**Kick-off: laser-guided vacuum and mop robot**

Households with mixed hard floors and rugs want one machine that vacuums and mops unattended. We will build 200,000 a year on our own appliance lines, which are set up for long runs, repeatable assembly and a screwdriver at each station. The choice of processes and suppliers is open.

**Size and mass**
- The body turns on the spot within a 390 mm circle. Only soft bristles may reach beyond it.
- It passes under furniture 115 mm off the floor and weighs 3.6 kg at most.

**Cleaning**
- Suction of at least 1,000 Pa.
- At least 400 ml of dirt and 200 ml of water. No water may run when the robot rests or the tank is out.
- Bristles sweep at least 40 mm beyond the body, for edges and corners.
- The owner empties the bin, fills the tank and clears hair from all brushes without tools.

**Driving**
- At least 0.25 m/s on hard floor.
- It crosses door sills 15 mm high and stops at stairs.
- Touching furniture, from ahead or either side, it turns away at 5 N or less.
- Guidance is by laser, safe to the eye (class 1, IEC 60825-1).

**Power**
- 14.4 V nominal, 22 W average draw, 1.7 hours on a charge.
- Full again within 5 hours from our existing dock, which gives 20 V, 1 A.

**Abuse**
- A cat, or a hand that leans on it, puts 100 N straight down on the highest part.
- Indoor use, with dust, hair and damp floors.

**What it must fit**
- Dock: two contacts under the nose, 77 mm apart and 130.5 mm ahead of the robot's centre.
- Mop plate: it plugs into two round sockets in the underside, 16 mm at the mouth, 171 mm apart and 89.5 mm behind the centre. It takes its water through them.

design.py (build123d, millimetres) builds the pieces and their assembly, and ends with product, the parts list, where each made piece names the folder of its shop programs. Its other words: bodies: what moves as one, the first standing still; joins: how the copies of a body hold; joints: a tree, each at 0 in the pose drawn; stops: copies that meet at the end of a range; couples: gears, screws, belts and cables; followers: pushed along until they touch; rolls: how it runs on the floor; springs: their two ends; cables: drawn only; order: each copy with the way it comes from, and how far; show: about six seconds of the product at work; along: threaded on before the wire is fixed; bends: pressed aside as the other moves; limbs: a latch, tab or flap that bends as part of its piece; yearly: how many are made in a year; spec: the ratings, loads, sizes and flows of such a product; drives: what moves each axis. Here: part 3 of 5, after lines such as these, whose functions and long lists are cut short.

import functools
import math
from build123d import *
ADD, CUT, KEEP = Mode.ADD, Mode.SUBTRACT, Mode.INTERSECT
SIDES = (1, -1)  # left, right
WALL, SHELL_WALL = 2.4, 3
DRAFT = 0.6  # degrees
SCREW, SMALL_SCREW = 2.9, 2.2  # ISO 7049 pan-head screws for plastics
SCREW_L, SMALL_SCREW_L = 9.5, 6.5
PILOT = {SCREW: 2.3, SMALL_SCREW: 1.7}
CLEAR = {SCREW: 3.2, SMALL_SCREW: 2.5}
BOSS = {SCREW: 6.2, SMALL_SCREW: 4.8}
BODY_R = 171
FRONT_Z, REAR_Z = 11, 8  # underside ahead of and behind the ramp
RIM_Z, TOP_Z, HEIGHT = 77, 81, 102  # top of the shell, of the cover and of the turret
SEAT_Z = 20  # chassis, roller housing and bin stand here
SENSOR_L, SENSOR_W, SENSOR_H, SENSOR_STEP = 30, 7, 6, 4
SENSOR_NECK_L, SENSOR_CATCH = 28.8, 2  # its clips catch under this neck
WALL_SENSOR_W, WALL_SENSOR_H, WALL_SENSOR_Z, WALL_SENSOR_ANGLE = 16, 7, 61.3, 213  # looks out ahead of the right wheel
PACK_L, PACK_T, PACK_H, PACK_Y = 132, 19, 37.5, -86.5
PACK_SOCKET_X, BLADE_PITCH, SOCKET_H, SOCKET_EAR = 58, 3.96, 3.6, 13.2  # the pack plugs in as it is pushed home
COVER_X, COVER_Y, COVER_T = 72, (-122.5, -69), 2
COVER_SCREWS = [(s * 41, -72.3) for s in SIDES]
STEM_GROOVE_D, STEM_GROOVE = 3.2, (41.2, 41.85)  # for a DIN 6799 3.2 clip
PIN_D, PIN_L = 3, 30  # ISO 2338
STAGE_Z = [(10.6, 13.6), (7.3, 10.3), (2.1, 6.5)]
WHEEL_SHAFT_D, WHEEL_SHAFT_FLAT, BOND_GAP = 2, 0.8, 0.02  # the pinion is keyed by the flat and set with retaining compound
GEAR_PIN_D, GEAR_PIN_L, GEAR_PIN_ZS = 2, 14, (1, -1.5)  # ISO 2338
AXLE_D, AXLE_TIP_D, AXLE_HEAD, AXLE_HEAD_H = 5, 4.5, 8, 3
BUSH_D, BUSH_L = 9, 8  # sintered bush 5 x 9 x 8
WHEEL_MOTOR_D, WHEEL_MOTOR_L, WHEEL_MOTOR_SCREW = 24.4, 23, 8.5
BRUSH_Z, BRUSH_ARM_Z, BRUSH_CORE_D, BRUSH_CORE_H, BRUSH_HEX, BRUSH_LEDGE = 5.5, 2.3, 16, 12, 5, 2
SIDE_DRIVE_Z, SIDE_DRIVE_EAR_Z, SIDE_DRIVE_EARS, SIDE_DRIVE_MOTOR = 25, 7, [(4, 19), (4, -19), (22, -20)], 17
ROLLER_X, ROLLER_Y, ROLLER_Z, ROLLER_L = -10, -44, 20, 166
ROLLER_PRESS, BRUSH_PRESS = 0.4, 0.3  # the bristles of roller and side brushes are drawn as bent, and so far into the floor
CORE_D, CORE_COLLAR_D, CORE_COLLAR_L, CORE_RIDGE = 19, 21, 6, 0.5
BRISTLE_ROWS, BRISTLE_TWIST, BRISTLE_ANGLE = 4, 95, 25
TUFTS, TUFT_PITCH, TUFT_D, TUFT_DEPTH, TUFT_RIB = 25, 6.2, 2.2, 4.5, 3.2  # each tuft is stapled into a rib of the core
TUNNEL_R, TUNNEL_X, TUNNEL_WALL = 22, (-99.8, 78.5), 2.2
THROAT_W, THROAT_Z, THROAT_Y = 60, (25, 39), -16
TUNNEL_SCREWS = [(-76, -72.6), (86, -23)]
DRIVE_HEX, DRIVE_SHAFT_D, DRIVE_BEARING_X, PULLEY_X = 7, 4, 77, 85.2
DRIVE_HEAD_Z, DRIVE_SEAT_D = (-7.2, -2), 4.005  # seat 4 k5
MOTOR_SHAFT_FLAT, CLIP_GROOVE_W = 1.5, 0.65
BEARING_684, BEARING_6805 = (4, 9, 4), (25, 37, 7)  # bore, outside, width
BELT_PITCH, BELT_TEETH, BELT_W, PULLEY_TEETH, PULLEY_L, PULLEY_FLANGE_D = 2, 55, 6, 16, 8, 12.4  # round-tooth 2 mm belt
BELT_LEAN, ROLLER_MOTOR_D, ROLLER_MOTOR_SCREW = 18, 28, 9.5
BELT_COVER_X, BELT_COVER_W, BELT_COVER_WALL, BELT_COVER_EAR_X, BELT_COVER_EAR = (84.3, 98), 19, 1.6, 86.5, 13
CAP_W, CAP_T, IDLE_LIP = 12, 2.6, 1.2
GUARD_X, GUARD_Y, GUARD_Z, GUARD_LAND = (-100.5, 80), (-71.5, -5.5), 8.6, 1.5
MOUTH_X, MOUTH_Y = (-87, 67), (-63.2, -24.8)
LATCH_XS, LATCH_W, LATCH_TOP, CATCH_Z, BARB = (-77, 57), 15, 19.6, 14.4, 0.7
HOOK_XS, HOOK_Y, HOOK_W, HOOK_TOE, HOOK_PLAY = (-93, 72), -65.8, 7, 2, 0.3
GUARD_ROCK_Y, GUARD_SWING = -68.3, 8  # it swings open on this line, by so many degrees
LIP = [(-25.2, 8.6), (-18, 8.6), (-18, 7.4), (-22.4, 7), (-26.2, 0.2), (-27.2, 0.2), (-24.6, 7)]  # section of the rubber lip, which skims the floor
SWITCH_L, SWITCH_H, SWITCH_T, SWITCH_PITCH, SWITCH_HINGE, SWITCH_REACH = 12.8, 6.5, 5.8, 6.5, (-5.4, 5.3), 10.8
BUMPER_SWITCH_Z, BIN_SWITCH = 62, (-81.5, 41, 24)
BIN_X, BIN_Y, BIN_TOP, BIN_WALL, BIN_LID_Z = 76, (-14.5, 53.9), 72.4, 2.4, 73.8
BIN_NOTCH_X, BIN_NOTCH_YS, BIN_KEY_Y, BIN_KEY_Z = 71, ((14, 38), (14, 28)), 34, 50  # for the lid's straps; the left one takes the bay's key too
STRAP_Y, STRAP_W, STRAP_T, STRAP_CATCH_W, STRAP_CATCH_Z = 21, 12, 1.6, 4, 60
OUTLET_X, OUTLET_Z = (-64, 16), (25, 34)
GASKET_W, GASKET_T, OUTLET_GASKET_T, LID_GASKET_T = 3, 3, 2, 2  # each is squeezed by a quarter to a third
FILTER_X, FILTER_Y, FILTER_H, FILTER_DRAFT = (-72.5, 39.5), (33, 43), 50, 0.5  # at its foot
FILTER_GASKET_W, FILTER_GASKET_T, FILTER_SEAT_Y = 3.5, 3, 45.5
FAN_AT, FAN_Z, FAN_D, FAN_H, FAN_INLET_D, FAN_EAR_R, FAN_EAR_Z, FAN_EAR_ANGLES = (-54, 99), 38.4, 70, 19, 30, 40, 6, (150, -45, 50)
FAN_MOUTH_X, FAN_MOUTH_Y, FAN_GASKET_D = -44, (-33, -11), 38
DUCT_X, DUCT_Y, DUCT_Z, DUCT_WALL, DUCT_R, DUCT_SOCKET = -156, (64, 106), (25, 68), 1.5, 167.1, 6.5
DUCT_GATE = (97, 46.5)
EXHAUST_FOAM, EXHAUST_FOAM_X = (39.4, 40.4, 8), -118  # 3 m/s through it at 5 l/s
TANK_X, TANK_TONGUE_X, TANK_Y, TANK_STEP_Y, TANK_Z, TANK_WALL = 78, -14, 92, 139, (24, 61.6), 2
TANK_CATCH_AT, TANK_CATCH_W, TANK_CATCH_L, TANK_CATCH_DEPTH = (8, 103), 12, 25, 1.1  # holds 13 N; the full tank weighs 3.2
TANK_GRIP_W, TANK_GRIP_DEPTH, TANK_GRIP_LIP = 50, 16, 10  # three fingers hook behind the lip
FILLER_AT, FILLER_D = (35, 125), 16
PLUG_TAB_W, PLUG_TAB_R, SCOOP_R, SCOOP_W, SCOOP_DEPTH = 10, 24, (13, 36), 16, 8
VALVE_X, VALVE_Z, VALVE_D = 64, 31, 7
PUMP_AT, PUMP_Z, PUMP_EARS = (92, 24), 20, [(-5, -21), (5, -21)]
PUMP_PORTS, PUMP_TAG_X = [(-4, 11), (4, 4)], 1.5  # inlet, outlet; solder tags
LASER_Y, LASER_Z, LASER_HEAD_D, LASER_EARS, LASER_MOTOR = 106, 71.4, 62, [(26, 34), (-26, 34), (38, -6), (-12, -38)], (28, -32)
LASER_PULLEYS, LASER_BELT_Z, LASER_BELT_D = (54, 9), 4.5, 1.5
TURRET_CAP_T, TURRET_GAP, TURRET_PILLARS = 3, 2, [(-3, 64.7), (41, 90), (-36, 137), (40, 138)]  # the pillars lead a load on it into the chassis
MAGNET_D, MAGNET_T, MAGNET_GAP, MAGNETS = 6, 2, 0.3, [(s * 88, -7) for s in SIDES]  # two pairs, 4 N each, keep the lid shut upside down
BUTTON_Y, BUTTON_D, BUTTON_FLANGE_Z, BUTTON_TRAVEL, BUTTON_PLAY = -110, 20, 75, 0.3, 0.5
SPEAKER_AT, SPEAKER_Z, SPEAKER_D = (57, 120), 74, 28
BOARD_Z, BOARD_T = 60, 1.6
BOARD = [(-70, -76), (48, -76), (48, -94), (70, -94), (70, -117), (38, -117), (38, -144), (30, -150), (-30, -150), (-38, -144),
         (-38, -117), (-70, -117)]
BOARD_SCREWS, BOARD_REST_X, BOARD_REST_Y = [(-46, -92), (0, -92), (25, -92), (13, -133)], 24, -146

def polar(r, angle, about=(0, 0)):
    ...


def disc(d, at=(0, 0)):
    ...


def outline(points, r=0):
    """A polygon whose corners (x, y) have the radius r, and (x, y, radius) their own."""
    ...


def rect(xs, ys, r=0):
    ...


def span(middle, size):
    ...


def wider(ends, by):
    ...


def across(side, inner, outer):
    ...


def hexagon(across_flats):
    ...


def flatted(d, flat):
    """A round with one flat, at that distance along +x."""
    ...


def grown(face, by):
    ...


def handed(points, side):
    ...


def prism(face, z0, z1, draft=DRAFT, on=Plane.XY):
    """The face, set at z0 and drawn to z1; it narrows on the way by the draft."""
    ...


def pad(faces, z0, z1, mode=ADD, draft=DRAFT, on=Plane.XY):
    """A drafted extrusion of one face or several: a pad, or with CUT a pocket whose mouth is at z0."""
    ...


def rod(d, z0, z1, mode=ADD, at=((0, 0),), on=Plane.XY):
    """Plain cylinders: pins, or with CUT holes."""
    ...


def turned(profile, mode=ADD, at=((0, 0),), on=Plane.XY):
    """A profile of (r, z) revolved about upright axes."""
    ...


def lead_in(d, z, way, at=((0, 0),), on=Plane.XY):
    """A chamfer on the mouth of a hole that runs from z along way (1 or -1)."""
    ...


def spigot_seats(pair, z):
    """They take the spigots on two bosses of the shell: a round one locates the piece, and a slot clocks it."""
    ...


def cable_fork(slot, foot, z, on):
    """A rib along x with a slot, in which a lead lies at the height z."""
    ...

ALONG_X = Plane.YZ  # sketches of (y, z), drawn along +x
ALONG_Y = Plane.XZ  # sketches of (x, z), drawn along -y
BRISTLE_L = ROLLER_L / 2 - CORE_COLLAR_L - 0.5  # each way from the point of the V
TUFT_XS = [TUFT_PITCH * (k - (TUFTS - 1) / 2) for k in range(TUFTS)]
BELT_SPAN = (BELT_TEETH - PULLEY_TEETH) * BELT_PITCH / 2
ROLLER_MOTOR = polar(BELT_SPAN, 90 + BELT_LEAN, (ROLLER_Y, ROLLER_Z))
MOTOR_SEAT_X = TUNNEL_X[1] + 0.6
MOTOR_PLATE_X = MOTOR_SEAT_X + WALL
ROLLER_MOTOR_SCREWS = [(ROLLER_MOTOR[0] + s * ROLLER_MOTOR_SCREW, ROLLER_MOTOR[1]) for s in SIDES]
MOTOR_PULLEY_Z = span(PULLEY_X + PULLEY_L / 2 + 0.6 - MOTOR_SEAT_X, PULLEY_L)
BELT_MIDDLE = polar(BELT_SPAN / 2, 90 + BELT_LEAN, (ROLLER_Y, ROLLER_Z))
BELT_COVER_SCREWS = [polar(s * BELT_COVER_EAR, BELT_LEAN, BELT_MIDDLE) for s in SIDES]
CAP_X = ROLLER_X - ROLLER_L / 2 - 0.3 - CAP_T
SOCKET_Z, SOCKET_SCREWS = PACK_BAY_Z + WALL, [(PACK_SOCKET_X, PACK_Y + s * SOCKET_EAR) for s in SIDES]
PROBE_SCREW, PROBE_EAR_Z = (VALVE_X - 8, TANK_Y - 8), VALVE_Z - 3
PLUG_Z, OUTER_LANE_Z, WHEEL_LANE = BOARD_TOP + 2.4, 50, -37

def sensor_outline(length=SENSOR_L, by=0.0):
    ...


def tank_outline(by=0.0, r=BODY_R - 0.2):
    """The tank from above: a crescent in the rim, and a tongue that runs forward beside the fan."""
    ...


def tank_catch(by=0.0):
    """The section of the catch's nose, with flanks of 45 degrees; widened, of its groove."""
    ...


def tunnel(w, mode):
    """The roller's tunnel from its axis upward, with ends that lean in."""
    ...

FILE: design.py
@functools.cache
def make_roller_housing():
    """Tunnel, throat, bearing seat and motor plate."""
    axis, (my, mz), (bore, seat, width) = [(ROLLER_Y, ROLLER_Z)], ROLLER_MOTOR, BEARING_684
    plate = outline([(ROLLER_Y + 16, SEAT_Z), (my + 15, mz + 15.5, 12), (my - 14.6, mz + 15.5, 12), (my - 15.2, SEAT_Z + 8), (my - 15.3, SEAT_Z)])
    with BuildPart() as housing:
        tunnel(TUNNEL_WALL, ADD)
        pad(rect(span(ROLLER_X, THROAT_W + 4.4), (ROLLER_Y, THROAT_Y - 1)), SEAT_Z, THROAT_Z[1] + TUNNEL_WALL)
        with BuildPart():  # flange for the gasket
            pad(rect(span(ROLLER_X, THROAT_W + 2 * GASKET_W + 1), (THROAT_Y - 2.4, THROAT_Y + 2)), SEAT_Z, THROAT_Z[1] + GASKET_W)
            pad(rect(span(0, 200), (THROAT_Y, 0)), 0, BOARD_Z, CUT, 0)
        with BuildPart():
            pad(plate, TUNNEL_X[1] - 2, MOTOR_PLATE_X, draft=0, on=ALONG_X)
            pad(rect((TUNNEL_X[1], 120), (-120, 0)), SEAT_Z, TOP_Z, KEEP)
        (front_x, front_y), (side_x, side_y) = TUNNEL_SCREWS
        pad([rect(span(front_x, 8.4), (front_y - 4.2, ROLLER_Y), 2), rect((TUNNEL_X[1] - 3, side_x + 4.2), span(side_y, 8.4), 2)], SEAT_Z, SEAT_Z + WALL)
        pad([disc(BOSS[SMALL_SCREW], p) for p in BELT_COVER_SCREWS], BELT_COVER_EAR_X, MOTOR_PLATE_X, draft=-DRAFT, on=ALONG_X)
        for x in (-74, 30, 72):  # these hold the wheels' leads, and the other leads run behind them
            cable_fork(3.4, SEAT_Z, PLUG_Z, Plane(Location((x, WHEEL_LANE, 0), (0, 0, 90))))
        tunnel(0, CUT)
        with BuildPart():  # channel for the idle cap
            pad(rect((TUNNEL_X[0] - 1, CAP_X + CAP_T - 0.4), span(ROLLER_Y, CAP_W + 4.6)), SEAT_Z, ROLLER_Z + TUNNEL_R + 0.3, draft=-DRAFT)
            pad(rect((TUNNEL_X[0], 0), span(ROLLER_Y, CAP_W + 0.3)), SEAT_Z, ROLLER_Z + CAP_W / 2, CUT)
            pad(rect((TUNNEL_X[0] + 0.3, 0), span(ROLLER_Y, CAP_W - 3)), SEAT_Z, ROLLER_Z + TUNNEL_R - 1, CUT)
        rod(seat + 3.6, DRIVE_BEARING_X - 1, DRIVE_BEARING_X + 2 * width, at=axis, on=ALONG_X)
        pad(rect((DRIVE_BEARING_X - 1, TUNNEL_X[1] + 1), span(ROLLER_Y, seat + 3.6)), ROLLER_Z, ROLLER_Z + TUNNEL_R + 0.3, draft=-DRAFT)
        rod(ROLLER_MOTOR_D + 0.3, TUNNEL_X[1] - 3, MOTOR_SEAT_X, CUT, [ROLLER_MOTOR], ALONG_X)
        add([throat(), *drive_bores()], mode=CUT)
        lead_in(seat, DRIVE_BEARING_X + 2 * width, -1, axis, ALONG_X)
        pad([disc(PILOT[SMALL_SCREW], p) for p in BELT_COVER_SCREWS], BELT_COVER_EAR_X, MOTOR_PLATE_X, CUT, on=ALONG_X)
        rod(CLEAR[SCREW], SEAT_Z, SEAT_Z + WALL, CUT, TUNNEL_SCREWS)
        spigot_seats(TUNNEL_SCREWS, SEAT_Z)
    return housing.part


def drive_bores():
    """Seat and shoulder of the two 684 bearings, and the holes for the motor's pilot and screws."""
    axis, seat = (ROLLER_Y, ROLLER_Z), BEARING_684[1]
    bores = [(seat - 0.06, axis, DRIVE_BEARING_X), (seat - 2, axis, DRIVE_BEARING_X - 2), (10.1, ROLLER_MOTOR, MOTOR_SEAT_X),
             *[(3.4, at, MOTOR_SEAT_X) for at in ROLLER_MOTOR_SCREWS]]
    return [prism(disc(d, at), x, PULLEY_X, 0, ALONG_X) for d, at, x in bores]


def belt_slot(w):
    with BuildSketch() as slot:
        with Locations(BELT_MIDDLE):
            SlotCenterToCenter(BELT_SPAN, w, 90 + BELT_LEAN)
    return slot.face()


def belt_room():
    return prism(belt_slot(BELT_COVER_W - 2 * BELT_COVER_WALL), BELT_COVER_X[0], BELT_COVER_X[1] - BELT_COVER_WALL, 1, ALONG_X)


def belt_ears():
    return rect(span(0, 2 * BELT_COVER_EAR + 6), span(0, 6), 2.5).moved(Location((*BELT_MIDDLE, 0), (0, 0, BELT_LEAN)))


def make_belt_cover():
    """Keeps the leads out of the belt, and its pip keeps the roller's shaft and bearings in their seat."""
    with BuildPart() as cover:
        pad((belt_slot(BELT_COVER_W) & rect((-100, 0), (ROLLER_Z - 5, TOP_Z))).face(), *BELT_COVER_X, draft=1, on=ALONG_X)
        pad(belt_ears(), BELT_COVER_EAR_X, BELT_COVER_EAR_X + 2, on=ALONG_X)
        add(belt_room(), mode=CUT)
        pad(disc(3, (ROLLER_Y, ROLLER_Z)), BELT_COVER_X[1] - 1, PULLEY_X + PULLEY_L + 0.3, draft=2, on=ALONG_X)
        rod(CLEAR[SMALL_SCREW], *BELT_COVER_X, CUT, BELT_COVER_SCREWS, ALONG_X)
    return cover.part


def throat():
    return prism(rect(span(ROLLER_X, THROAT_W), THROAT_Z, 3), -THROAT_Y, -ROLLER_Y - 5, on=ALONG_Y)


def roller_sockets():
    """A hexagon for the drive at one end, and a hole for the cap's stub at the other."""
    half = ROLLER_L / 2
    return [prism(hexagon(DRIVE_HEX + 0.3), half - 6, half + 1, 0, ALONG_X), prism(disc(BEARING_684[1] - 2), -half - 1, 7 - half, 0, ALONG_X)]


def hair_grooves():
    """A ring groove in each end face catches hair before it reaches a bearing."""
    return [prism(disc(CORE_D - 2.4) - disc(BEARING_684[1] + 3.4), s * (ROLLER_L / 2 - 5), s * (ROLLER_L / 2 + 1), 0, ALONG_X) for s in SIDES]


def roller_seam(side, by=0.0):
    return rect(span(0, ROLLER_L - 20 + 2 * by), span(side * (CORE_D / 2 - 1.2), 0.8 + 2 * by))


def row_angle(x):
    """How far a row has turned at x from the point of its V."""
    return BRISTLE_TWIST * abs(x) / BRISTLE_L


def tuft_place(x, point):
    """Its z runs out along the tuft at x, in a row whose V points at that angle from +y.
    A hole that would graze a seam of the core lies in it, or parallel beside it."""
    off = (row_angle(x) - BRISTLE_ANGLE + 45) % 90 - 45
    lean, aside = (0, 0) if abs(off) > 20 else (off, 0 if abs(off) < 8 else math.copysign(TUFT_D + 0.4, off))
    angle = point + row_angle(x) - lean
    return Plane((x, *polar(aside, angle + 90)), x_dir=(math.copysign(1, polar(1, angle)[0]), 0, 0), z_dir=(0, *polar(1, angle)))


def tuft_holes():
    """Those in one half, and on its seams."""
    places = [tuft_place(x, 360 * k / BRISTLE_ROWS - BRISTLE_ANGLE) for x in TUFT_XS for k in range(BRISTLE_ROWS)]
    return [place for place in places if (place.origin + place.z_dir).Z > -0.01]


def core_ridge(start, side):
    """Half a V between two rows; it dies away toward the seams."""
    def section(x):
        angle = start + row_angle(x)
        top = CORE_D / 2 + CORE_RIDGE * min(angle / 45, (180 - angle) / 45, 1)
        corners = [(CORE_D / 2 - 0.6, -2.8), (top, -0.3), (top, 0.3), (CORE_D / 2 - 0.6, 2.8)]
        return outline(corners).rotate(Axis.Z, angle).moved(ALONG_X.offset(x).location).outer_wire()

    end = BRISTLE_L * min((160 - start) / BRISTLE_TWIST, 1)
    return Solid.make_loft([section(side * end * k / 6) for k in range(7)])


def roller_half_blank():
    half, r, collar = ROLLER_L / 2, CORE_D / 2, CORE_COLLAR_D / 2
    with BuildPart() as shell:
        end = [(r, half - CORE_COLLAR_L), (collar, half - CORE_COLLAR_L + 0.3), (collar, half - 0.2), (0, half)]
        with BuildSketch():
            add(outline([(x, y) for y, x in end] + [(-x, y) for y, x in end[::-1]]))
            for x in TUFT_XS[:-1]:  # hollow between the ribs
                a, b = x + TUFT_RIB / 2, x + TUFT_PITCH - TUFT_RIB / 2
                add(outline([(a, 0), (a + 0.15, r - 2.2), (b - 0.15, r - 2.2), (b, 0)]), mode=CUT)
        revolve(axis=Axis.X, revolution_arc=180)
        add([core_ridge(45 - BRISTLE_ANGLE + 90 * k, s) for k in (0, 1) for s in SIDES])
        pad(roller_seam(1), 0, -0.8, draft=0)  # a tongue on one edge fits the groove in the other half
        pad(roller_seam(-1, 0.05), 0, 0.9, CUT, 0)
        add(roller_sockets() + hair_grooves(), mode=CUT)
        rod(BEARING_684[1], IDLE_LIP - half, IDLE_LIP + BEARING_684[2] - half, CUT, on=ALONG_X)  # the idle bearing is shut in between the halves
    return shell.part

def make_roller_half():
    """Two of these are welded into the roller's core, which is then drilled for the tufts; its axis is x."""
    with BuildPart() as shell:
        add(roller_half_blank())
        floor, mouth = CORE_D / 2 - TUFT_DEPTH, CORE_D / 2 + 1
        for place in tuft_holes():
            turned([(0, floor - 0.3 * TUFT_D), (TUFT_D / 2, floor), (TUFT_D / 2, mouth), (0, mouth)], CUT, on=place)
    return shell.part


def make_bristle_row():
    """A V of nylon tufts, which touch where they fan out; its point lies on +z, and the roller's axis is x."""
    r, tip = CORE_D / 2, ROLLER_Z + ROLLER_PRESS - 0.05

    def section(x):
        corners = [(r + 1, -1), (tip, -1.5), (tip, 1.5), (r + 1, 1)]
        return outline(corners).rotate(Axis.Z, 90 + row_angle(x)).moved(ALONG_X.offset(x).location)

    with BuildPart() as row:
        for s in SIDES:
            loft([section(s * BRISTLE_L * k / 8) for k in range(9)])
        gap = outline([(r, -2.1), (r + 4, -0.3), (tip - 1, 0), (r + 4, 0.3), (r, 2.1)]).moved(Plane.YX.location)
        add([Solid.revolve(gap, 360, Axis.X).moved(Pos(x + TUFT_PITCH / 2, 0, 0)) for x in TUFT_XS[:-1]], mode=CUT)
        add([prism(disc(TUFT_D + 0.04), r - TUFT_DEPTH + 0.1, r + 2.5, 0, tuft_place(x, 90)) for x in TUFT_XS])  # their roots
    return row.part


def make_roller_cap():
    """Square, so that it stands still in its channel; its stub carries the idle bearing."""
    with BuildPart() as cap:
        pad(rect(span(0, CAP_W), span(0, CAP_W), 1), 0, CAP_T, draft=0)
        shoulder = CAP_T + 0.3 + IDLE_LIP
        turned([(0, CAP_T), (2.7, CAP_T), (2.7, shoulder), (2.02, shoulder), (2.02, shoulder + 4), (1.6, shoulder + 4.5), (0, shoulder + 4.5)])
        pad(disc(1.8), 0, shoulder + 3, CUT)
    return cap.part


def roller_shaft_shank(stock=0.0):
    r, tip = DRIVE_SEAT_D / 2 + stock, PULLEY_X + PULLEY_L - DRIVE_BEARING_X
    return [(0, DRIVE_HEAD_Z[1]), (2.7, DRIVE_HEAD_Z[1]), (2.7, 0), (r, 0), (r, tip - 0.4), (r - 0.4, tip), (0, tip)]


def make_roller_shaft():
    """Its hexagon head drives the roller; z = 0 lies on the first bearing."""
    with BuildPart() as shaft:
        turned(roller_shaft_shank())
        pad(hexagon(DRIVE_HEX), *DRIVE_HEAD_Z, draft=0)
    return shaft.part


def pulley(bore):
    """For the round-tooth 2 mm belt, with one flange."""
    r = PULLEY_TEETH * BELT_PITCH / (2 * math.pi) - 0.254
    groove = outline([(r - 0.76, -0.22), (r - 0.5, -0.52), (r + 0.1, -0.72), (r + 0.1, 0.72), (r - 0.5, 0.52), (r - 0.76, 0.22)])
    with BuildPart() as part:
        rod(2 * r, 1, PULLEY_L)
        pad([groove.rotate(Axis.Z, 360 * k / PULLEY_TEETH) for k in range(PULLEY_TEETH)], 1, PULLEY_L, CUT, 0)
        rod(PULLEY_FLANGE_D, 0, 1)
        pad(bore, 0, PULLEY_L, CUT, 0)
    return part.part


def make_roller_pulley():
    """Pressed on the knurl of the roller's shaft."""
    return pulley(disc(DRIVE_SHAFT_D - 0.07))


def make_motor_pulley():
    """Slides on the flat of the motor's shaft, under a clip: it comes off to change the belt."""
    return pulley(flatted(DRIVE_SHAFT_D + 0.06, MOTOR_SHAFT_FLAT + 0.03))


def collar_bed():
    return prism(disc(CORE_COLLAR_D + 1, (ROLLER_Y, ROLLER_Z)), *span(ROLLER_X, ROLLER_L + 1), 0, ALONG_X)


def guard_rocker():
    """Relief on top of the front edge, which rises as the guard swings open."""
    y = GUARD_Y[0] - 1
    corners = [(GUARD_ROCK_Y, FRONT_Z), (y, FRONT_Z), (y, FRONT_Z - (GUARD_ROCK_Y - y) * math.tan(math.radians(GUARD_SWING + 1)))]
    return prism(outline(corners), *GUARD_X, 0, ALONG_X)


def upstand(section, x, width):
    """A latch or hook of the guard: its flanks have draft above the plate."""
    flank = [(width / 2, 0), (width / 2, FRONT_Z), (width / 2 - 0.12, SEAT_Z)]
    flanks = outline([(x + u, z) for u, z in flank + handed(flank, -1)[::-1]])
    return prism(section, *span(x, width + 2), 0, ALONG_X) & prism(flanks, -20, 100, 0, ALONG_Y)


def make_guard():
    (x0, x1), (y0, y1) = GUARD_X, GUARD_Y
    front, top = HOOK_Y, LATCH_TOP
    latch = [(y1 - 1.6, GUARD_Z), (y1 - 0.2, GUARD_Z), (y1 + 0.2, top - 1.1), (-0.4, top - 1.1), (0.2, GUARD_Z), (1.7, GUARD_Z), (1.8, CATCH_Z),
             (2 + BARB, CATCH_Z), (1.2, top), (y1 - 0.9, top), (y1 - 1.2, FRONT_Z), (y1 - 1.6, FRONT_Z)]
    toe, tunnel_rear = CATCH_Z + HOOK_PLAY, ROLLER_Y + TUNNEL_R
    hook = [(front, GUARD_Z + 1), (front, toe), (front - 0.2 - HOOK_TOE, toe), (front - HOOK_TOE, toe + 1.2), (front + 0.2, toe + 2.6),
            (front + 1.6, toe + 2.6), (front + 2.2, GUARD_Z + 1)]
    with BuildPart() as guard:
        frame = outline([(x0, y1, 3), (x0, y0 + 6, 3), (x0 + 11, y0, 6), (x1, y0, 5), (x1, y1, 3)])
        pad(frame, FRONT_Z, FRONT_Z - GUARD_LAND, draft=0)
        pad(frame, FRONT_Z - GUARD_LAND, GUARD_Z, draft=18)
        pad(outline([(y0, FRONT_Z - 1.1), (y0 + 2.2, GUARD_Z), (y0, GUARD_Z)]), x0, x1, CUT, 0, ALONG_X)  # its front edge rides over a sill
        add(guard_rocker(), mode=CUT)
        with BuildPart():  # the end bars bulge under the roller's collars
            rod(CORE_COLLAR_D + 4.4, *span(ROLLER_X, ROLLER_L + 5), at=[(ROLLER_Y, ROLLER_Z)], on=ALONG_X)
            pad(rect(GUARD_X, GUARD_Y), 0, GUARD_Z + 1, KEEP, 0)
        add(collar_bed(), mode=CUT)
        pad(rect(MOUTH_X, MOUTH_Y, 0.5), FRONT_Z, GUARD_Z - 2, CUT, -8)
        pad(outline([(-17, GUARD_Z + 1), (-17, GUARD_Z - 1.6, 0.6), (-12, GUARD_Z - 1.4, 8), (y1 - 1.5, GUARD_Z), (y1 - 1.5, GUARD_Z + 1)]),
            *MOUTH_X, draft=0, on=ALONG_X)  # skid behind the lip
        for k in (-1, 0, 1):
            pad(outline([(-16.5, GUARD_Z), (-16.5, GUARD_Z - 2), (-11, GUARD_Z - 1.8), (y1 - 1.5, GUARD_Z)]), *span(ROLLER_X + 41 * k, 1.2),
                draft=0, on=ALONG_X)
            pad(outline([(y0 + 2.4, GUARD_Z + 0.5), (y0 + 2.4, GUARD_Z), (y0 + 4, GUARD_Z - 0.3), (MOUTH_Y[0] - 1.2, GUARD_Z - 0.3),
                         (MOUTH_Y[0] - 0.8, GUARD_Z + 0.5)]), *span(ROLLER_X + 41 * k, 1.2), draft=0, on=ALONG_X)
        add([upstand(outline(latch), x, LATCH_W) for x in LATCH_XS])
        for x in HOOK_XS:
            add(upstand(outline(hook), x, HOOK_W))
            pad(rect(span(x, HOOK_W), (tunnel_rear - 3, tunnel_rear - 0.15)), FRONT_Z - 1, FRONT_Z + 2.5)  # takes a push from the front
        pad(rect((TUNNEL_X[0] + 0.5, CAP_X - 0.1), span(ROLLER_Y, CAP_W - 4)), FRONT_Z - 1, ROLLER_Z + 2.5)  # keeps the roller on its drive
        pad(rect((CAP_X - 1, CAP_X + CAP_T - 0.3), span(ROLLER_Y, 3)), FRONT_Z - 1, ROLLER_Z - CAP_W / 2)  # the idle cap stands on this
        pad([rect(span(x, 5.4), (y0 - 4, y + 2.7), 2) for x, y in COVER_SCREWS], GUARD_Z, FRONT_Z, CUT, 0)
    return guard.part


def make_guard_lip():
    with BuildPart() as lip:
        pad(outline(LIP), *MOUTH_X, draft=0, on=ALONG_X)
    return lip.part


# ---------------------------------------------------------------- bin and tank


def bin_corners(by=0.0):
    """From above: each end has a notch."""
    x, notch, (front, rear), corners = BIN_X + by, BIN_NOTCH_X + by, wider(BIN_Y, by), []
    for s, ys in zip(SIDES, BIN_NOTCH_YS):
        a, b = wider(ys, -by)
        corners += handed([(x, front, 5 + by), (x, a, 0), (notch, a, 0), (notch, b, 0), (x, b, 0), (x, rear, 5 + by)], s)[::s]
    return corners


def bin_windows():
    """Air inlet and air outlet."""
    return (prism(rect(span(ROLLER_X, THROAT_W), THROAT_Z, 3), -BIN_Y[0] + 25, -BIN_Y[0] - BIN_WALL - 1.2, 0, ALONG_Y),
            prism(rect(OUTLET_X, OUTLET_Z, 3), -BIN_Y[1] - 25, -BIN_Y[1] + BIN_WALL + 1.2, 0, ALONG_Y))


def make_bin():
    floor, seat = SEAT_Z + BIN_WALL, (FILTER_SEAT_Y, FILTER_SEAT_Y + 1.4)
    with BuildPart() as box:
        pad(rect(span(0, 2 * BIN_X), BIN_Y, 5), BIN_TOP, SEAT_Z, draft=1)
        fillet(box.edges().group_by(Axis.Z)[0], 2.5)
        pad([rect(across(s, BIN_NOTCH_X, BIN_X + 2), ys) for s, ys in zip(SIDES, BIN_NOTCH_YS)], BIN_TOP, SEAT_Z, CUT, -1)
        pad([rect(across(s, BIN_NOTCH_X - 1, BIN_NOTCH_X + 1.35), span(STRAP_Y, STRAP_CATCH_W)) for s in SIDES], BIN_TOP, STRAP_CATCH_Z, draft=1)
        ramp = [(2.8 - BIN_X, SEAT_Z), (-BIN_X, SEAT_Z + 7), (-BIN_X, SEAT_Z)]
        pad(outline(ramp), *span(-BIN_SWITCH[1], SWITCH_L + 2), CUT, 0, ALONG_Y)  # pushes the switch's lever aside
        pad(outline(bin_corners(-BIN_WALL)), BIN_TOP, floor, CUT, 1)
        with BuildPart():  # the air rises over this weir, so that dirt can't fall back
            pad(rect(span(ROLLER_X, THROAT_W + 7), (BIN_Y[0] + 1.4, BIN_Y[0] + 15), 1), floor - 1, THROAT_Z[1] + 2)
            pad(rect(span(ROLLER_X, THROAT_W + 3.6), (BIN_Y[0] - 5, BIN_Y[0] + 13.3), 1), THROAT_Z[1] + 2, floor - 1, CUT)
        pad(rect(span(FILTER_X[1] + 1.4, 1.4), (FILTER_Y[0] - 2, BIN_Y[1] - 1.5)), BIN_TOP, floor - 1, draft=-0.5)  # closes the clean side
        with BuildPart():  # the filter's gasket seals on this frame
            pad(rect((1.5 - BIN_X, FILTER_X[1] + 1.4), seat), BIN_TOP, floor - 1, draft=-FILTER_DRAFT)
            pad(rect(wider(FILTER_X, -FILTER_GASKET_W), wider(seat, 2)), BIN_TOP, floor + FILTER_GASKET_W, CUT, 0.5)
        with BuildPart():  # two ribs wedge the filter against its gasket, so that it stays in when the bin is tipped out
            top = BIN_TOP - 10
            face = FILTER_Y[0] - (top - floor) * math.tan(math.radians(FILTER_DRAFT))
            pad([rect((1.5 - BIN_X, FILTER_X[0] + 2.5), (face - 2.7, face)), rect((FILTER_X[1] - 2, FILTER_X[1] + 1.4), (face - 1.5, face))],
                top, floor - 1, draft=-FILTER_DRAFT)
            pad(outline([(face + 0.3, top - 4), (face + 0.3, top), (face - 1, top)]), -BIN_X, BIN_X, CUT, 0, ALONG_X)  # lead-in
        add(list(bin_windows()), mode=CUT)
    return box.part


def strap_windows():
    return [prism(rect(span(STRAP_Y, STRAP_CATCH_W + 0.5), (STRAP_CATCH_Z - 0.05, BIN_LID_Z)), s * BIN_NOTCH_X, s * BIN_X, 0, ALONG_X) for s in SIDES]


def make_bin_lid():
    top, x = BIN_LID_Z + BIN_WALL, BIN_NOTCH_X + 0.2
    wells = [rect(span(0, 44), span(y, 13), 4) for y in (3, 23)]
    strap = [(x, BIN_LID_Z), (x + 0.15, STRAP_CATCH_Z - 1.5), (x + 2, STRAP_CATCH_Z - 7), (x + 1.8 + STRAP_T, STRAP_CATCH_Z - 6.5),
             (x + STRAP_T, STRAP_CATCH_Z - 1), (x + STRAP_T, BIN_LID_Z)]
    with BuildPart() as lid:
        pad(rect(span(0, 2 * BIN_X), BIN_Y, 5), BIN_LID_Z, top)
        pad([grown(w, 1.8) for w in wells], BIN_LID_Z, BIN_LID_Z - 10, draft=2)
        pad([rect(span(0, 2 * BIN_NOTCH_X - 12), span(y, 1.6)) for y in (-8.5, 27)], BIN_LID_Z, BIN_LID_Z - 9)  # keep it flat on its gasket
        pad(wells, top, BIN_LID_Z - 8.2, CUT, 2)  # two wells leave a bar to lift the bin by
        with BuildPart():  # each strap clicks 0.8 under a square catch, and a finger nail lifts it off with 5 N
            pad([outline(handed(strap, s)) for s in SIDES], *span(-STRAP_Y, STRAP_W), draft=0, on=ALONG_Y)
            add(strap_windows(), mode=CUT)
    return lid.part


def lid_gasket_outlines():
    """Its outside and its hole: it lies on the bin's rim, the filter and the wall of the clean side."""
    x, (front, rear), side = BIN_NOTCH_X - 4.5, wider(BIN_Y, -4), FILTER_X[1] + 4
    return bin_corners(-0.2), [(-x, front, 2), (x, front, 2), (x, rear, 2), (side, rear, 2), (side, FILTER_Y[1] - 4, 2), (-x, FILTER_Y[1] - 4, 2)]


def make_lid_gasket():
    outside, hole = lid_gasket_outlines()
    with BuildPart() as gasket_:
        pad(outline(outside), 0, LID_GASKET_T, draft=0)
        pad(outline(hole), 0, LID_GASKET_T, CUT, 0)
    return gasket_.part


def duct_outside():
    return prism(rect(DUCT_Y, DUCT_Z, 3), DUCT_X, FAN_AT[0] + FAN_MOUTH_X + DUCT_WALL, on=ALONG_X)


def make_exhaust_duct():
    """Pushed on to the fan's mouth, it spreads the air over the foam and leads it to the slots."""
    mouth_x, ys, zs = FAN_AT[0] + FAN_MOUTH_X, [FAN_AT[1] + y for y in FAN_MOUTH_Y], (FAN_Z + 0.4, FAN_Z + FAN_H - 0.4)
    with BuildPart() as duct:
        add(duct_outside())
        pad(rect(wider(ys, DUCT_WALL - 0.25), wider(zs, DUCT_WALL - 0.25), 1), mouth_x + 1, mouth_x + DUCT_SOCKET, on=ALONG_X)
        pad(disc(3.4, DUCT_GATE), mouth_x + 1, mouth_x + DUCT_SOCKET, on=ALONG_X)  # boss for the gate
        pad(rect(wider(DUCT_Y, -DUCT_WALL), wider(DUCT_Z, -DUCT_WALL), 1.5), DUCT_X, mouth_x, CUT, on=ALONG_X)
        pad([rect(span(sum(DUCT_Y) / 2 + s * 8, 1.2), span(z + t * 3.5, 5)) for z, t in zip(DUCT_Z, SIDES) for s in SIDES], mouth_x + 0.5, EXHAUST_FOAM_X,
            draft=0.5, on=ALONG_X)  # the foam lies on these ribs
        pad(rect(wider(ys, -0.14), wider(zs, -0.14)), mouth_x, mouth_x + DUCT_SOCKET, CUT, 0, ALONG_X)
        pad(rect(wider(ys, 0.3), wider(zs, 0.3)), mouth_x + DUCT_SOCKET, mouth_x, CUT, 6.5, ALONG_X)  # lead-in
        rod(2 * DUCT_R, 0, TOP_Z, KEEP)
    return duct.part


def tank_grip(by=0.0):
    return rect(span(0, TANK_GRIP_W + 2 * by), (BODY_R - TANK_GRIP_DEPTH - by, 200), 4 + by)


def make_tank():
    with BuildPart() as room:
        pad(tank_outline(-TANK_WALL, BODY_R - 0.2 - TANK_WALL), TANK_Z[1], TANK_Z[0] + TANK_WALL)
        pad(tank_grip(TANK_WALL), TANK_Z[1], TANK_Z[0], CUT, -DRAFT)
    with BuildPart() as tank:
        pad(tank_outline(), TANK_Z[1], TANK_Z[0])
        pad(tank_grip(), TANK_Z[1], TANK_Z[0], CUT, -DRAFT)
        add(room.part, mode=CUT)
        rod(VALVE_D, -TANK_Y - 4, 2 - TANK_Y, CUT, [(VALVE_X, VALVE_Z)], ALONG_Y)
    return tank.part


def make_tank_lid():
    z, top, tongue, r = TANK_Z[1], TANK_Z[1] + WALL, TANK_WALL + 0.1, BODY_R - 0.2
    x, y = FILLER_AT
    scoop = lambda by: rect(wider((x - SCOOP_R[1], x - SCOOP_R[0]), by), span(y, SCOOP_W + 2 * by), 5 + by)
    with BuildPart() as lid:
        pad(tank_outline(), z, top)
        with BuildPart():  # a tongue locates it for welding
            pad(tank_outline(-tongue, r - tongue), z, z - 1.5, draft=0)
            pad([tank_outline(-tongue - 1.2, r - 1.2 - tongue), tank_grip(tongue + 1)], z, z - 1.5, CUT, 0)
        pad(((disc(2 * r) - disc(2 * (r - WALL))) & tank_grip(-0.3)).face(), z, z - TANK_GRIP_LIP, draft=1)
        turned([(0, z), (FILLER_D / 2 + 5.5, z), (FILLER_D / 2 + 5, z - 2.5), (0, z - 2.5)], at=[FILLER_AT])
        pad(scoop(2), z, top - SCOOP_DEPTH - 2.2, draft=10)
        pad([disc(FILLER_D + 7, FILLER_AT), rect((x - SCOOP_R[0] - 3, x), span(y, PLUG_TAB_W + 1))], top, z, CUT)
        pad(scoop(0), top, top - SCOOP_DEPTH, CUT, 10)  # a finger gets under the plug's tab here
        rod(FILLER_D, z - 3, top, CUT, [FILLER_AT])
        pad(tank_catch(0.1), *span(TANK_CATCH_AT[0], TANK_CATCH_W + 3), CUT, 0, ALONG_X)
        rod(1, z - 3, top, CUT, [(x + 22, y)])  # vent
    return lid.part


def make_tank_plug():
    r = FILLER_D / 2
    with BuildPart() as plug:
        turned([(0, 1.8), (r + 2.9, 1.8), (r + 3, 0), (r + 0.25, 0), (r + 0.2, -3.5), (r - 0.6, -4.5), (r - 1.8, -4.5), (r - 2, 0), (0, 0)])
        pad(rect((-PLUG_TAB_R, -r + 3), span(0, PLUG_TAB_W), 4), 0, 1.8, draft=3)  # peels it out
    return plug.part


def gasket(w, h, t):
    with BuildPart() as frame:
        pad(rect(span(0, w + 2 * GASKET_W), span(0, h + 2 * GASKET_W), 3), 0, t, draft=0)
        pad(rect(span(0, w), span(0, h), 3), 0, t, CUT, 0)
    return frame.part


def make_inlet_gasket():
    return gasket(THROAT_W, THROAT_Z[1] - THROAT_Z[0], GASKET_T)


def make_outlet_gasket():
    return gasket(OUTLET_X[1] - OUTLET_X[0], OUTLET_Z[1] - OUTLET_Z[0], OUTLET_GASKET_T)


def make_fan_gasket():
    with BuildPart() as ring:
        rod(FAN_GASKET_D, 0, GASKET_T)
        rod(FAN_INLET_D, 0, GASKET_T, CUT)
    return ring.part


def filter_gasket_outlines():
    """Its outside and its hole. The corners are nearly square, like the bin's."""
    w, h = FILTER_X[1] - FILTER_X[0], FILTER_H
    return [[(s * (w / 2 - by), t * (h / 2 - by), 0.5 + by / 2) for s, t in ((-1, -1), (1, -1), (1, 1), (-1, 1))] for by in (0, FILTER_GASKET_W)]


def make_filter_gasket():
    """A frame on the filter's clean face."""
    outside, hole = filter_gasket_outlines()
    with BuildPart() as frame:
        pad(outline(outside), 0, FILTER_GASKET_T, draft=0)
        pad(outline(hole), 0, FILTER_GASKET_T, CUT, 0)
    return frame.part


def make_exhaust_foam():
    width, height, t = EXHAUST_FOAM
    with BuildPart() as foam:
        pad(rect(span(0, width), span(0, height), 2), 0, t, draft=0)
    return foam.part


def make_main_board():
    with BuildPart() as board:
        pad(outline(BOARD, 2), 0, BOARD_T, draft=0)
        rod(CLEAR[SMALL_SCREW], 0, BOARD_T, CUT, BOARD_SCREWS)
    return board.part


# ---------------------------------------------------------------- bought parts


def screw(d, length, head, high, pointed=True):
    """A pan head with a cross recess."""
    r, tip = d / 2, (0.8 * d, 0.1 * d) if pointed else (0.12 * d, 0.38 * d)
    with BuildPart() as part:
        turned([(0, -length), (tip[1], -length), (r, tip[0] - length), (r, 0), (head / 2, 0), (head / 2, 0.57 * high),
                (0.33 * head, high), (0, high)])
        pad([rect(span(0, 0.5 * head), span(0, 0.12 * head)), rect(span(0, 0.12 * head), span(0, 0.5 * head))], high, 0.4 * high, CUT, 0)
    return part.part


def make_screw():
    return screw(SCREW, SCREW_L, 5.5, 2.4)


def make_small_screw():
    return screw(SMALL_SCREW, SMALL_SCREW_L, 4.2, 1.8)


def make_motor_screw():
    return screw(2, 4, 4, 1.6, False)


def make_gearbox_screw():
    return screw(3, 6, 5.6, 2.4, False)


def dowel(d, length):
    with BuildPart() as pin:
        turned([(0, 0), (0.4 * d, 0), (d / 2, 0.1 * d), (d / 2, length - 0.1 * d), (0.4 * d, length), (0, length)])
    return pin.part


def make_gear_pin():
    return dowel(GEAR_PIN_D, GEAR_PIN_L)


def make_roller_pin():
    return dowel(PIN_D, PIN_L)


def ring(bore, outside, width):
    with BuildPart() as part:
        rod(outside, 0, width)
        rod(bore, 0, width, CUT)
    return part.part


def make_bush():
    return ring(AXLE_D + 0.04, BUSH_D, BUSH_L)


def make_inner_ring():
    return ring(BEARING_684[0], 5.6, BEARING_684[2])


def make_outer_ring():
    return ring(5.7, *BEARING_684[1:])


def make_clip():
    with BuildPart() as clip:
        add(ring(3.2, 7, 0.6))
        pad(outline([(0, -1.3), (4, -2), (4, 2), (0, 1.3)]), 0, 0.6, CUT, 0)
    return clip.part


def make_magnet():
    with BuildPart() as magnet:
        rod(MAGNET_D, 0, MAGNET_T)
        chamfer(magnet.edges().filter_by(GeomType.CIRCLE), 0.15)
    return magnet.part


def make_wheel_motor():
    """Its face lies on z = 0, with two M2 holes along x."""
    with BuildPart() as motor:
        turned([(0, 1.2), (3, 1.2), (3, 0), (WHEEL_MOTOR_D / 2, 0, 0.8), (WHEEL_MOTOR_D / 2, -WHEEL_MOTOR_L), (0, -WHEEL_MOTOR_L)])
        rod(2.05, -WHEEL_MOTOR_L, 2, CUT)
        rod(2, -3, 0, CUT, [(s * WHEEL_MOTOR_SCREW, 0) for s in SIDES])
    return motor.part


def make_encoder_board():
    with BuildPart() as board:
        rod(WHEEL_MOTOR_D - 0.6, -WHEEL_MOTOR_L - 1.2, -WHEEL_MOTOR_L)
        pad([rect(span(s * 9.3, 3), span(0, 8)) for s in SIDES], -WHEEL_MOTOR_L - 4.2, -WHEEL_MOTOR_L - 1.2, draft=0)  # socket, Hall sensors
        rod(5, -WHEEL_MOTOR_L - 2, 0, CUT)
    return board.part


def make_wheel_rotor():
    with BuildPart() as rotor:
        rod(WHEEL_SHAFT_D, -WHEEL_MOTOR_L - 2, STAGE_Z[0][0])
        pad(flatted(WHEEL_SHAFT_D, WHEEL_SHAFT_FLAT), *STAGE_Z[0], draft=0)
        rod(14, -WHEEL_MOTOR_L - 4.2, -WHEEL_MOTOR_L - 2)  # eight-pole magnet disc
    return rotor.part


def make_side_drive():
    """A flat spur gearbox with its motor on top and three ears."""
    with BuildPart() as drive:
        pad([disc(21), disc(29, (SIDE_DRIVE_MOTOR, 0)), outline([(-2, -10.2), (14, -14), (14, 14), (-2, 10.2)])], 0, 12, draft=0)
        pad([outline([(x - 3.6, y * 0.4), (x + 3.6, y * 0.4), (x + 3.6, y + math.copysign(3.6, y), 3), (x - 3.6, y + math.copysign(3.6, y), 3)])
             for x, y in SIDE_DRIVE_EARS], SIDE_DRIVE_EAR_Z, SIDE_DRIVE_EAR_Z + 2, draft=0)
        turned([(0, 12), (12.2, 12), (12.2, 31, 1), (3, 31), (3, 32), (0, 32)], at=[(SIDE_DRIVE_MOTOR, 0)])
        pad([rect(span(SIDE_DRIVE_MOTOR, 2), span(s * 8, 0.5)) for s in SIDES], 31, 34, draft=0)
        rod(6.1, 0, 9, CUT)
        rod(CLEAR[SCREW], 0, 12, CUT, SIDE_DRIVE_EARS)
    return drive.part


def make_side_shaft():
    """A split hexagon with two barbs: the brush clicks on and pulls off by hand."""
    shoulder, ledge, r = BRUSH_Z + BRUSH_CORE_H - SIDE_DRIVE_Z, BRUSH_Z + BRUSH_LEDGE - SIDE_DRIVE_Z, BRUSH_HEX / 2
    with BuildPart() as shaft:
        rod(6, shoulder, 8.9)
        pad(hexagon(BRUSH_HEX), ledge - 1.7, shoulder, draft=0)
        barb_ = [(r, ledge - 1.7), (r + 0.45, ledge - 0.7), (r + 0.45, ledge - 0.45), (r, ledge)]
        pad([outline(handed(barb_, s)) for s in SIDES], *span(0, 2.4), draft=0, on=ALONG_X)
        pad(rect(span(0, 8), span(0, 1.6)), ledge - 2, shoulder - 1.7, CUT, 0)
    return shaft.part


def make_roller_motor():
    """A 28 mm can behind a planetary stage; its face lies on z = 0, with two M3 holes along x."""
    r = ROLLER_MOTOR_D / 2
    with BuildPart() as motor:
        turned([(0, 2), (5, 2), (5, 0), (r, 0), (r, -18), (r - 1, -18), (r - 1, -19), (r - 0.15, -19), (r - 0.15, -51), (r - 0.7, -51),
                (r - 0.7, -56), (5, -56), (5, -58), (0, -58)])
        pad([rect(span(s * 9, 0.4), span(0, 2.8)) for s in SIDES], -60, -56, draft=0)
        rod(DRIVE_SHAFT_D + 0.04, -8, 2, CUT)
        rod(3, -5, 0, CUT, [(s * ROLLER_MOTOR_SCREW, 0) for s in SIDES])
    return motor.part


def make_roller_motor_shaft():
    with BuildPart() as shaft:
        rod(DRIVE_SHAFT_D, -7.9, MOTOR_PULLEY_Z[0])
        pad(flatted(DRIVE_SHAFT_D, MOTOR_SHAFT_FLAT), MOTOR_PULLEY_Z[0], MOTOR_PULLEY_Z[1] + 2, draft=0)
        pad(disc(DRIVE_SHAFT_D + 2) - disc(STEM_GROOVE_D), MOTOR_PULLEY_Z[1] + 0.1, MOTOR_PULLEY_Z[1] + 0.1 + CLIP_GROOVE_W, CUT, 0)
    return shaft.part


def make_roller_belt():
    """Round the pulley at the origin and the one on +x."""
    r, run = PULLEY_TEETH * BELT_PITCH / (2 * math.pi), BELT_SPAN

    def point(s, h):
        second, s = divmod(s, run + math.pi * r)
        x, y = (s, r + h) if s < run else polar(r + h, 90 - math.degrees((s - run) / r), (run, 0))
        return (run - x, -y) if second else (x, y)

    tooth = [(-0.68, 0), (-0.48, 0.47), (-0.2, 0.7), (0.2, 0.7), (0.48, 0.47), (0.68, 0)]
    with BuildPart() as belt:
        with BuildSketch():
            with Locations((run / 2, 0)):
                SlotCenterToCenter(run, 2 * (r + 0.38))
        extrude(amount=BELT_W)
        pad(outline([point((k + 0.5) * BELT_PITCH + u, -0.22 - depth) for k in range(BELT_TEETH) for u, depth in tooth]), 0, BELT_W, CUT, 0)
    return belt.part


def make_fan():
    """Scroll and motor of the blower: it draws from below and blows toward -x."""
    ears = [polar(FAN_EAR_R, a) for a in FAN_EAR_ANGLES]
    with BuildPart() as fan:
        turned([(0, 0), (FAN_D / 2, 0, 3), (FAN_D / 2, FAN_H, 3), (17, FAN_H), (17, FAN_H + 6, 1), (0, FAN_H + 6)])
        pad(rect((FAN_MOUTH_X, -5), wider(FAN_MOUTH_Y, -0.1)), 0.5, FAN_H - 0.5, draft=0)
        for a in FAN_EAR_ANGLES:
            pad(rect((FAN_D / 2 - 4, FAN_EAR_R + 3.6), span(0, 7.2), 3), FAN_EAR_Z, FAN_EAR_Z + 2, draft=0, on=Plane(Rot(0, 0, a)))
        pad(rect((-10, 14), span(0, 22), 2), FAN_H + 6, FAN_H + 7.2, draft=0)  # driver board
        turned([(0, 1.5), (FAN_D / 2 - 1.5, 1.5, 1.5), (FAN_D / 2 - 1.5, FAN_H - 1.5, 1.5), (0, FAN_H - 1.5)], CUT)
        pad(rect((FAN_MOUTH_X, -8), wider(FAN_MOUTH_Y, -1.6)), 2, FAN_H - 2, CUT, 0)
        rod(FAN_INLET_D, 0, 2, CUT)
        rod(3.06, 0, FAN_H + 5, CUT)
        rod(CLEAR[SCREW], 0, FAN_H, CUT, ears)
    return fan.part


def make_impeller():
    blade = outline([polar(14, 0), polar(21, 22), polar(28, 38), polar(28, 41), polar(21, 26), polar(14, 5)])
    with BuildPart() as impeller:
        turned([(0, 8), (3, 8), (8, FAN_H - 4), (28.5, FAN_H - 4), (28.5, FAN_H - 2.5), (1.5, FAN_H - 2.5), (1.5, FAN_H + 4.9), (0, FAN_H + 4.9)])
        pad([blade.rotate(Axis.Z, 40 * k) for k in range(9)], 2.3, FAN_H - 4, draft=0)
    return impeller.part


def make_laser_base():
    with BuildPart() as base:
        pad([disc(68), disc(28, LASER_MOTOR)], 0, 2, draft=0)
        for x, y in LASER_EARS:
            pad(rect((25, math.hypot(x, y) + 3.2), span(0, 6.4), 2.8), 0, 2, draft=0, on=Plane(Rot(0, 0, math.degrees(math.atan2(y, x)))))
        turned([(0, 2), (14, 2), (14, 3), (BEARING_6805[0] / 2, 3), (BEARING_6805[0] / 2, 10), (0, 10)])  # carries the bearing and the power coil
        rod(18, 2, 10, CUT)
        turned([(0, 0), (12.2, 0), (12.2, -12.3, 0.8), (0, -12.3)], at=[LASER_MOTOR])
        rod(2.04, -6, 2, CUT, [LASER_MOTOR])
        rod(CLEAR[SMALL_SCREW], 0, 2, CUT, LASER_EARS)
    return base.part


def make_laser_inner_ring():
    return ring(BEARING_6805[0], 28.8, BEARING_6805[2])


def make_laser_outer_ring():
    return ring(28.9, *BEARING_6805[1:])


def belt_groove(d):
    add(Solid.make_torus(d / 2, LASER_BELT_D / 2, Plane.XY.offset(LASER_BELT_Z)), mode=CUT)


def make_laser_head():
    r, top = LASER_HEAD_D / 2, HEIGHT - TURRET_CAP_T - TURRET_GAP - LASER_Z
    with BuildPart() as head:
        turned([(BEARING_6805[1] / 2, 3), (LASER_PULLEYS[0] / 2 + 0.3, 3), (LASER_PULLEYS[0] / 2 + 0.3, 8), (r, 9), (r, top, 2), (0, top),
                (0, 11), (BEARING_6805[1] / 2 - 1, 11), (BEARING_6805[1] / 2 - 1, 10), (BEARING_6805[1] / 2, 10)])
        belt_groove(LASER_PULLEYS[0])
        rod(5, r - 6, r, CUT, [(-12, top - 7.5)], ALONG_Y)  # laser
        rod(9, r - 6, r, CUT, [(10, top - 7.5)], ALONG_Y)  # detector
    return head.part


def make_laser_pulley():
    with BuildPart() as pulley:
        rod(2, -5.9, 3)
        rod(LASER_PULLEYS[1] + 0.6, 2.6, 6.4)
        belt_groove(LASER_PULLEYS[1])
    return pulley.part


def make_laser_belt():
    centres, (big, small) = math.hypot(*LASER_MOTOR), [d / 2 for d in LASER_PULLEYS]
    a = math.degrees(math.acos((big - small) / centres))
    ends = [polar(big, a), polar(small, a, (centres, 0)), polar(small, -a, (centres, 0)), polar(big, -a)]
    with BuildPart() as belt:
        with BuildLine() as cord:
            Line(ends[0], ends[1])
            ThreePointArc(ends[1], (centres + small, 0), ends[2])
            Line(ends[2], ends[3])
            ThreePointArc(ends[3], (-big, 0), ends[0])
        with BuildSketch(Plane(origin=ends[0], z_dir=Vector(*ends[1]) - Vector(*ends[0]))):
            Circle(LASER_BELT_D / 2)
        sweep(path=cord.wire())
    return belt.part


def blades(x, by=0.0):
    return [rect(span(x, 5 + by), span(k * BLADE_PITCH, 0.8 + by)) for k in (-1, 0, 1)]


def make_battery():
    """Four sleeved cells, with the protection board and the three blades on top."""
    r, socket_z = PACK_T / 2, SOCKET_Z - FRONT_Z - COVER_T
    with BuildPart() as pack:
        pad(rect(span(0, PACK_T), (0, PACK_H), r - 0.4), *span(0, PACK_L), draft=0, on=ALONG_X)
        pad(rect(span(0, PACK_L - 4), span(0, 8)), r, PACK_H + 0.8, draft=0)
        pad(rect(span(PACK_SOCKET_X, 8), span(0, 12), 1), r, socket_z - 0.3, draft=0)
        pad(blades(PACK_SOCKET_X), r, socket_z + SOCKET_H - 1, draft=0)
    return pack.part


def make_battery_socket():
    with BuildPart() as block:
        pad(rect(span(0, 10), span(0, 2 * SOCKET_EAR + 5), 2), 0, 2, draft=0)
        pad(rect(span(0, 9), span(0, 13), 1), 0, SOCKET_H, draft=0)
        pad(blades(0, 0.02), 0, SOCKET_H - 0.7, CUT, 0)
        rod(CLEAR[SMALL_SCREW], 0, 2, CUT, [(0, s * SOCKET_EAR) for s in SIDES])
    return block.part


def make_drop_sensor():
    """An infrared lamp and its detector behind a clear face, which lies on z = 0."""
    with BuildPart() as sensor:
        pad(sensor_outline(SENSOR_NECK_L, -0.1), 0, SENSOR_STEP, draft=0)
        pad(sensor_outline(SENSOR_L + 2, -0.1), SENSOR_STEP, SENSOR_H, draft=0)
        clip = [(SENSOR_NECK_L / 2 - 0.1, 0), (SENSOR_L / 2 - 0.15, SENSOR_CATCH - 0.1), (SENSOR_NECK_L / 2 - 0.1, SENSOR_CATCH - 0.1)]
        pad([outline(handed(clip, s)) for s in SIDES], *span(0, 2), draft=0, on=ALONG_Y)
        pad([rect(span(s * 5, 8.5), span(0, 4), 0.8) for s in SIDES], 0, 1.2, CUT, 0)
        rod(3, 0.4, 1.2, at=[(s * 5, 0) for s in SIDES])
    return sensor.part


def make_wall_sensor():
    """An infrared lamp and its detector, which look along +y; the shell's wall runs in its two grooves."""
    with BuildPart() as sensor:
        pad(rect(span(0, WALL_SENSOR_W + 3), (-6.5, 2), 0.5), 0, WALL_SENSOR_H, draft=0)
        pad([rect(across(s, WALL_SENSOR_W / 2, WALL_SENSOR_W), (-3.1, 0.4)) for s in SIDES], 0, WALL_SENSOR_H, CUT, 0)
        rod(4, -2, -0.8, CUT, [(s * 4, WALL_SENSOR_H / 2) for s in SIDES], ALONG_Y)
    return sensor.part


def make_switch():
    """Lies on a broad side, midway between its holes; the lever is at +y."""
    with BuildPart() as case:
        pad(rect(span(0, SWITCH_L), (-1.5, SWITCH_H - 1.5), 0.4), 0, SWITCH_T, draft=0)
        pad([rect(span(x, 0.5), (-5, -1.5)) for x in (-5.08, 0, 5.08)], *span(SWITCH_T / 2, 1.2), draft=0)
        rod(2, 0, SWITCH_T, CUT, [(s * SWITCH_PITCH / 2, 0) for s in SIDES])
        rod(1.4, 0, SWITCH_T, at=[SWITCH_HINGE])  # two lugs hold the lever's pin
        rod(1.5, *span(SWITCH_T / 2, 3.4), CUT, [SWITCH_HINGE])
        rod(0.7, *span(SWITCH_T / 2, 5), CUT, [SWITCH_HINGE])
    return case.part


def make_switch_lever():
    with BuildPart() as lever:
        rod(1.2, *span(SWITCH_T / 2, 3.2))
        rod(0.6, *span(SWITCH_T / 2, 4.9))
        pad(rect((0, SWITCH_REACH), span(0, 0.3)), *span(SWITCH_T / 2, 3.2), draft=0)
    return lever.part


def make_start_switch():
    with BuildPart() as case:
        pad(rect(span(0, 6), span(0, 6)), 0, 3.5, draft=0)
        rod(3.6, 1.5, 3.5, CUT)
        rod(4.6, 1.5, 2.6, CUT)
    return case.part


def make_start_stem():
    with BuildPart() as stem:
        rod(3.5, 1.5 + BUTTON_TRAVEL, 7)
        rod(4.4, 1.5 + BUTTON_TRAVEL, 2.6)
    return stem.part


def make_power_switch():
    """The rim's underside lies on z = 0; the rocker tips about y."""
    with BuildPart() as housing:
        pad(rect(span(0, 15), span(0, 10.5), 1), 0, 1.5, draft=0)
        pad(rect(span(0, 13.2), span(0, 8.2)), -10.5, 0, draft=0)
        pad([outline([(s * 6.5, -1.4), (s * 7.3, -2.6), (s * 6.5, -6.8)]) for s in SIDES], -1.9, 1.9, draft=0, on=ALONG_Y)  # snap wedges
        pad([rect(span(x, 0.8), span(0, 2.8)) for x in (0, 5)], -16.5, -10.5, draft=0)
        pad(rect(span(0, 11.2), span(0, 6.8)), -4, 2, CUT, 0)
        rod(1.3, -3.85, 3.85, CUT, [(0, 0.75)], ALONG_Y)
    return housing.part

def make_power_rocker():
    with BuildPart() as rocker:
        pad(outline([(0, 1.05), (4.9, 2), (5.1, -2), (-5.1, -2), (-4.9, 2)]), -3.25, 3.25, draft=0, on=ALONG_Y)
        rod(1.2, -3.8, 3.8, on=ALONG_Y)
    return rocker.part


def make_speaker():
    r = SPEAKER_D / 2
    with BuildPart() as speaker:
        turned([(0, -0.4), (5, -1), (r - 2, 0.5), (r - 2, 1.1), (r, 1.1), (r, 0), (r - 2.3, 0), (r - 3, -2), (6.8, -2), (6.8, -3.9), (0, -3.9)])
    return speaker.part


def make_filter():
    """Mesh, foam and pleated paper in one cassette, whose frame tapers toward its foot."""
    w, t, h, pleats = FILTER_X[1] - FILTER_X[0], FILTER_Y[1] - FILTER_Y[0], FILTER_H, 26
    zigzag = [((w - 6) * (k / pleats / 2 - 0.5), (t / 2 - 1.5) * (-1) ** k) for k in range(2 * pleats + 1)]
    with BuildPart() as cassette:
        pad(rect(span(0, w), span(0, t)), 0, h, draft=-FILTER_DRAFT)
        pad(rect(span(0, w - 8), span(0, 2 * t)), 3, h - 3, CUT, 0)
        pad(outline([(x, y - 0.8) for x, y in zigzag] + [(x, y + 0.8) for x, y in zigzag[::-1]]), 2, h - 2, draft=0)
    return cassette.part


def barb(start, end, at, on=ALONG_Y):
    """A nipple for 2 x 4 tube."""
    rod(3, start, end, at=[at], on=on)


def make_pump():
    with BuildPart() as pump:
        pad(rect(span(0, 16), (2, 16), 1), 0, 16, draft=0)
        rod(15.6, -2, 17, at=[(0, 8)], on=ALONG_Y)
        pad(rect(span(0, 17), (-24.5, 2), 2), 0, 2, draft=0)
        pad([rect(span(s * PUMP_TAG_X, 0.4), span(12, 1.6)) for s in SIDES], 17, 19, draft=0, on=ALONG_Y)
        for port in PUMP_PORTS:
            barb(-22, -16, port)
        rod(1.6, -22, -10, CUT, PUMP_PORTS, ALONG_Y)
        rod(CLEAR[SCREW], 0, 2, CUT, PUMP_EARS)
    return pump.part


def nozzle(ways):
    """Its spigot is bonded into the roof of a mop socket; z = 0 lies on that roof."""
    with BuildPart() as part:
        rod(3.9, -WALL - 1, 0)
        rod(6, 0, 5.2)
        for s in ways:
            barb(0, -s * 8, (0, 2.6))
            rod(1.6, 0, -s * 8, CUT, [(0, 2.6)], ALONG_Y)
        rod(0.5, -WALL - 1, 2.6, CUT)  # far narrower than the tube between the nozzles, so that both give alike
    return part.part


def make_tee_nozzle():
    return nozzle(SIDES)


def make_elbow_nozzle():
    return nozzle(SIDES[:1])


def make_tank_probe():
    """Opens the tank's valve; its axis is y, and the tank's face lies on y = 0."""
    ear = (PROBE_SCREW[0] - VALVE_X, PROBE_SCREW[1] - TANK_Y)
    with BuildPart() as probe:
        turned([(0, -6), (1.4, -6), (2, -4.5), (2, 5), (3, 5), (3, 11), (1.5, 11), (1.5, 16), (0, 16)], on=ALONG_Y)
        pad(rect((ear[0] - 3.5, 0), span(ear[1], 5.6), 1), PROBE_EAR_Z - VALVE_Z, PROBE_EAR_Z - VALVE_Z + 2, draft=0)
        rod(1.6, -6, 16, CUT, on=ALONG_Y)
        rod(CLEAR[SCREW], -5, 0, CUT, [ear])
    return probe.part


def make_tank_valve():
    """A silicone grommet with a slit that shuts when the probe is out; drawn open."""
    with BuildPart() as valve:
        turned([(1.85, 1.2), (4.5, 1.2), (4.5, 0), (VALVE_D / 2 + 0.2, 0), (VALVE_D / 2 + 0.2, -TANK_WALL - 0.1), (4.1, -TANK_WALL - 0.1),
                (2.6, -4.8), (1.85, -4.8)], on=ALONG_Y)
    return valve.part


# ---------------------------------------------------------------- places of the copies

UNDER = Rot(180, 0, 0)  # for what goes in from below
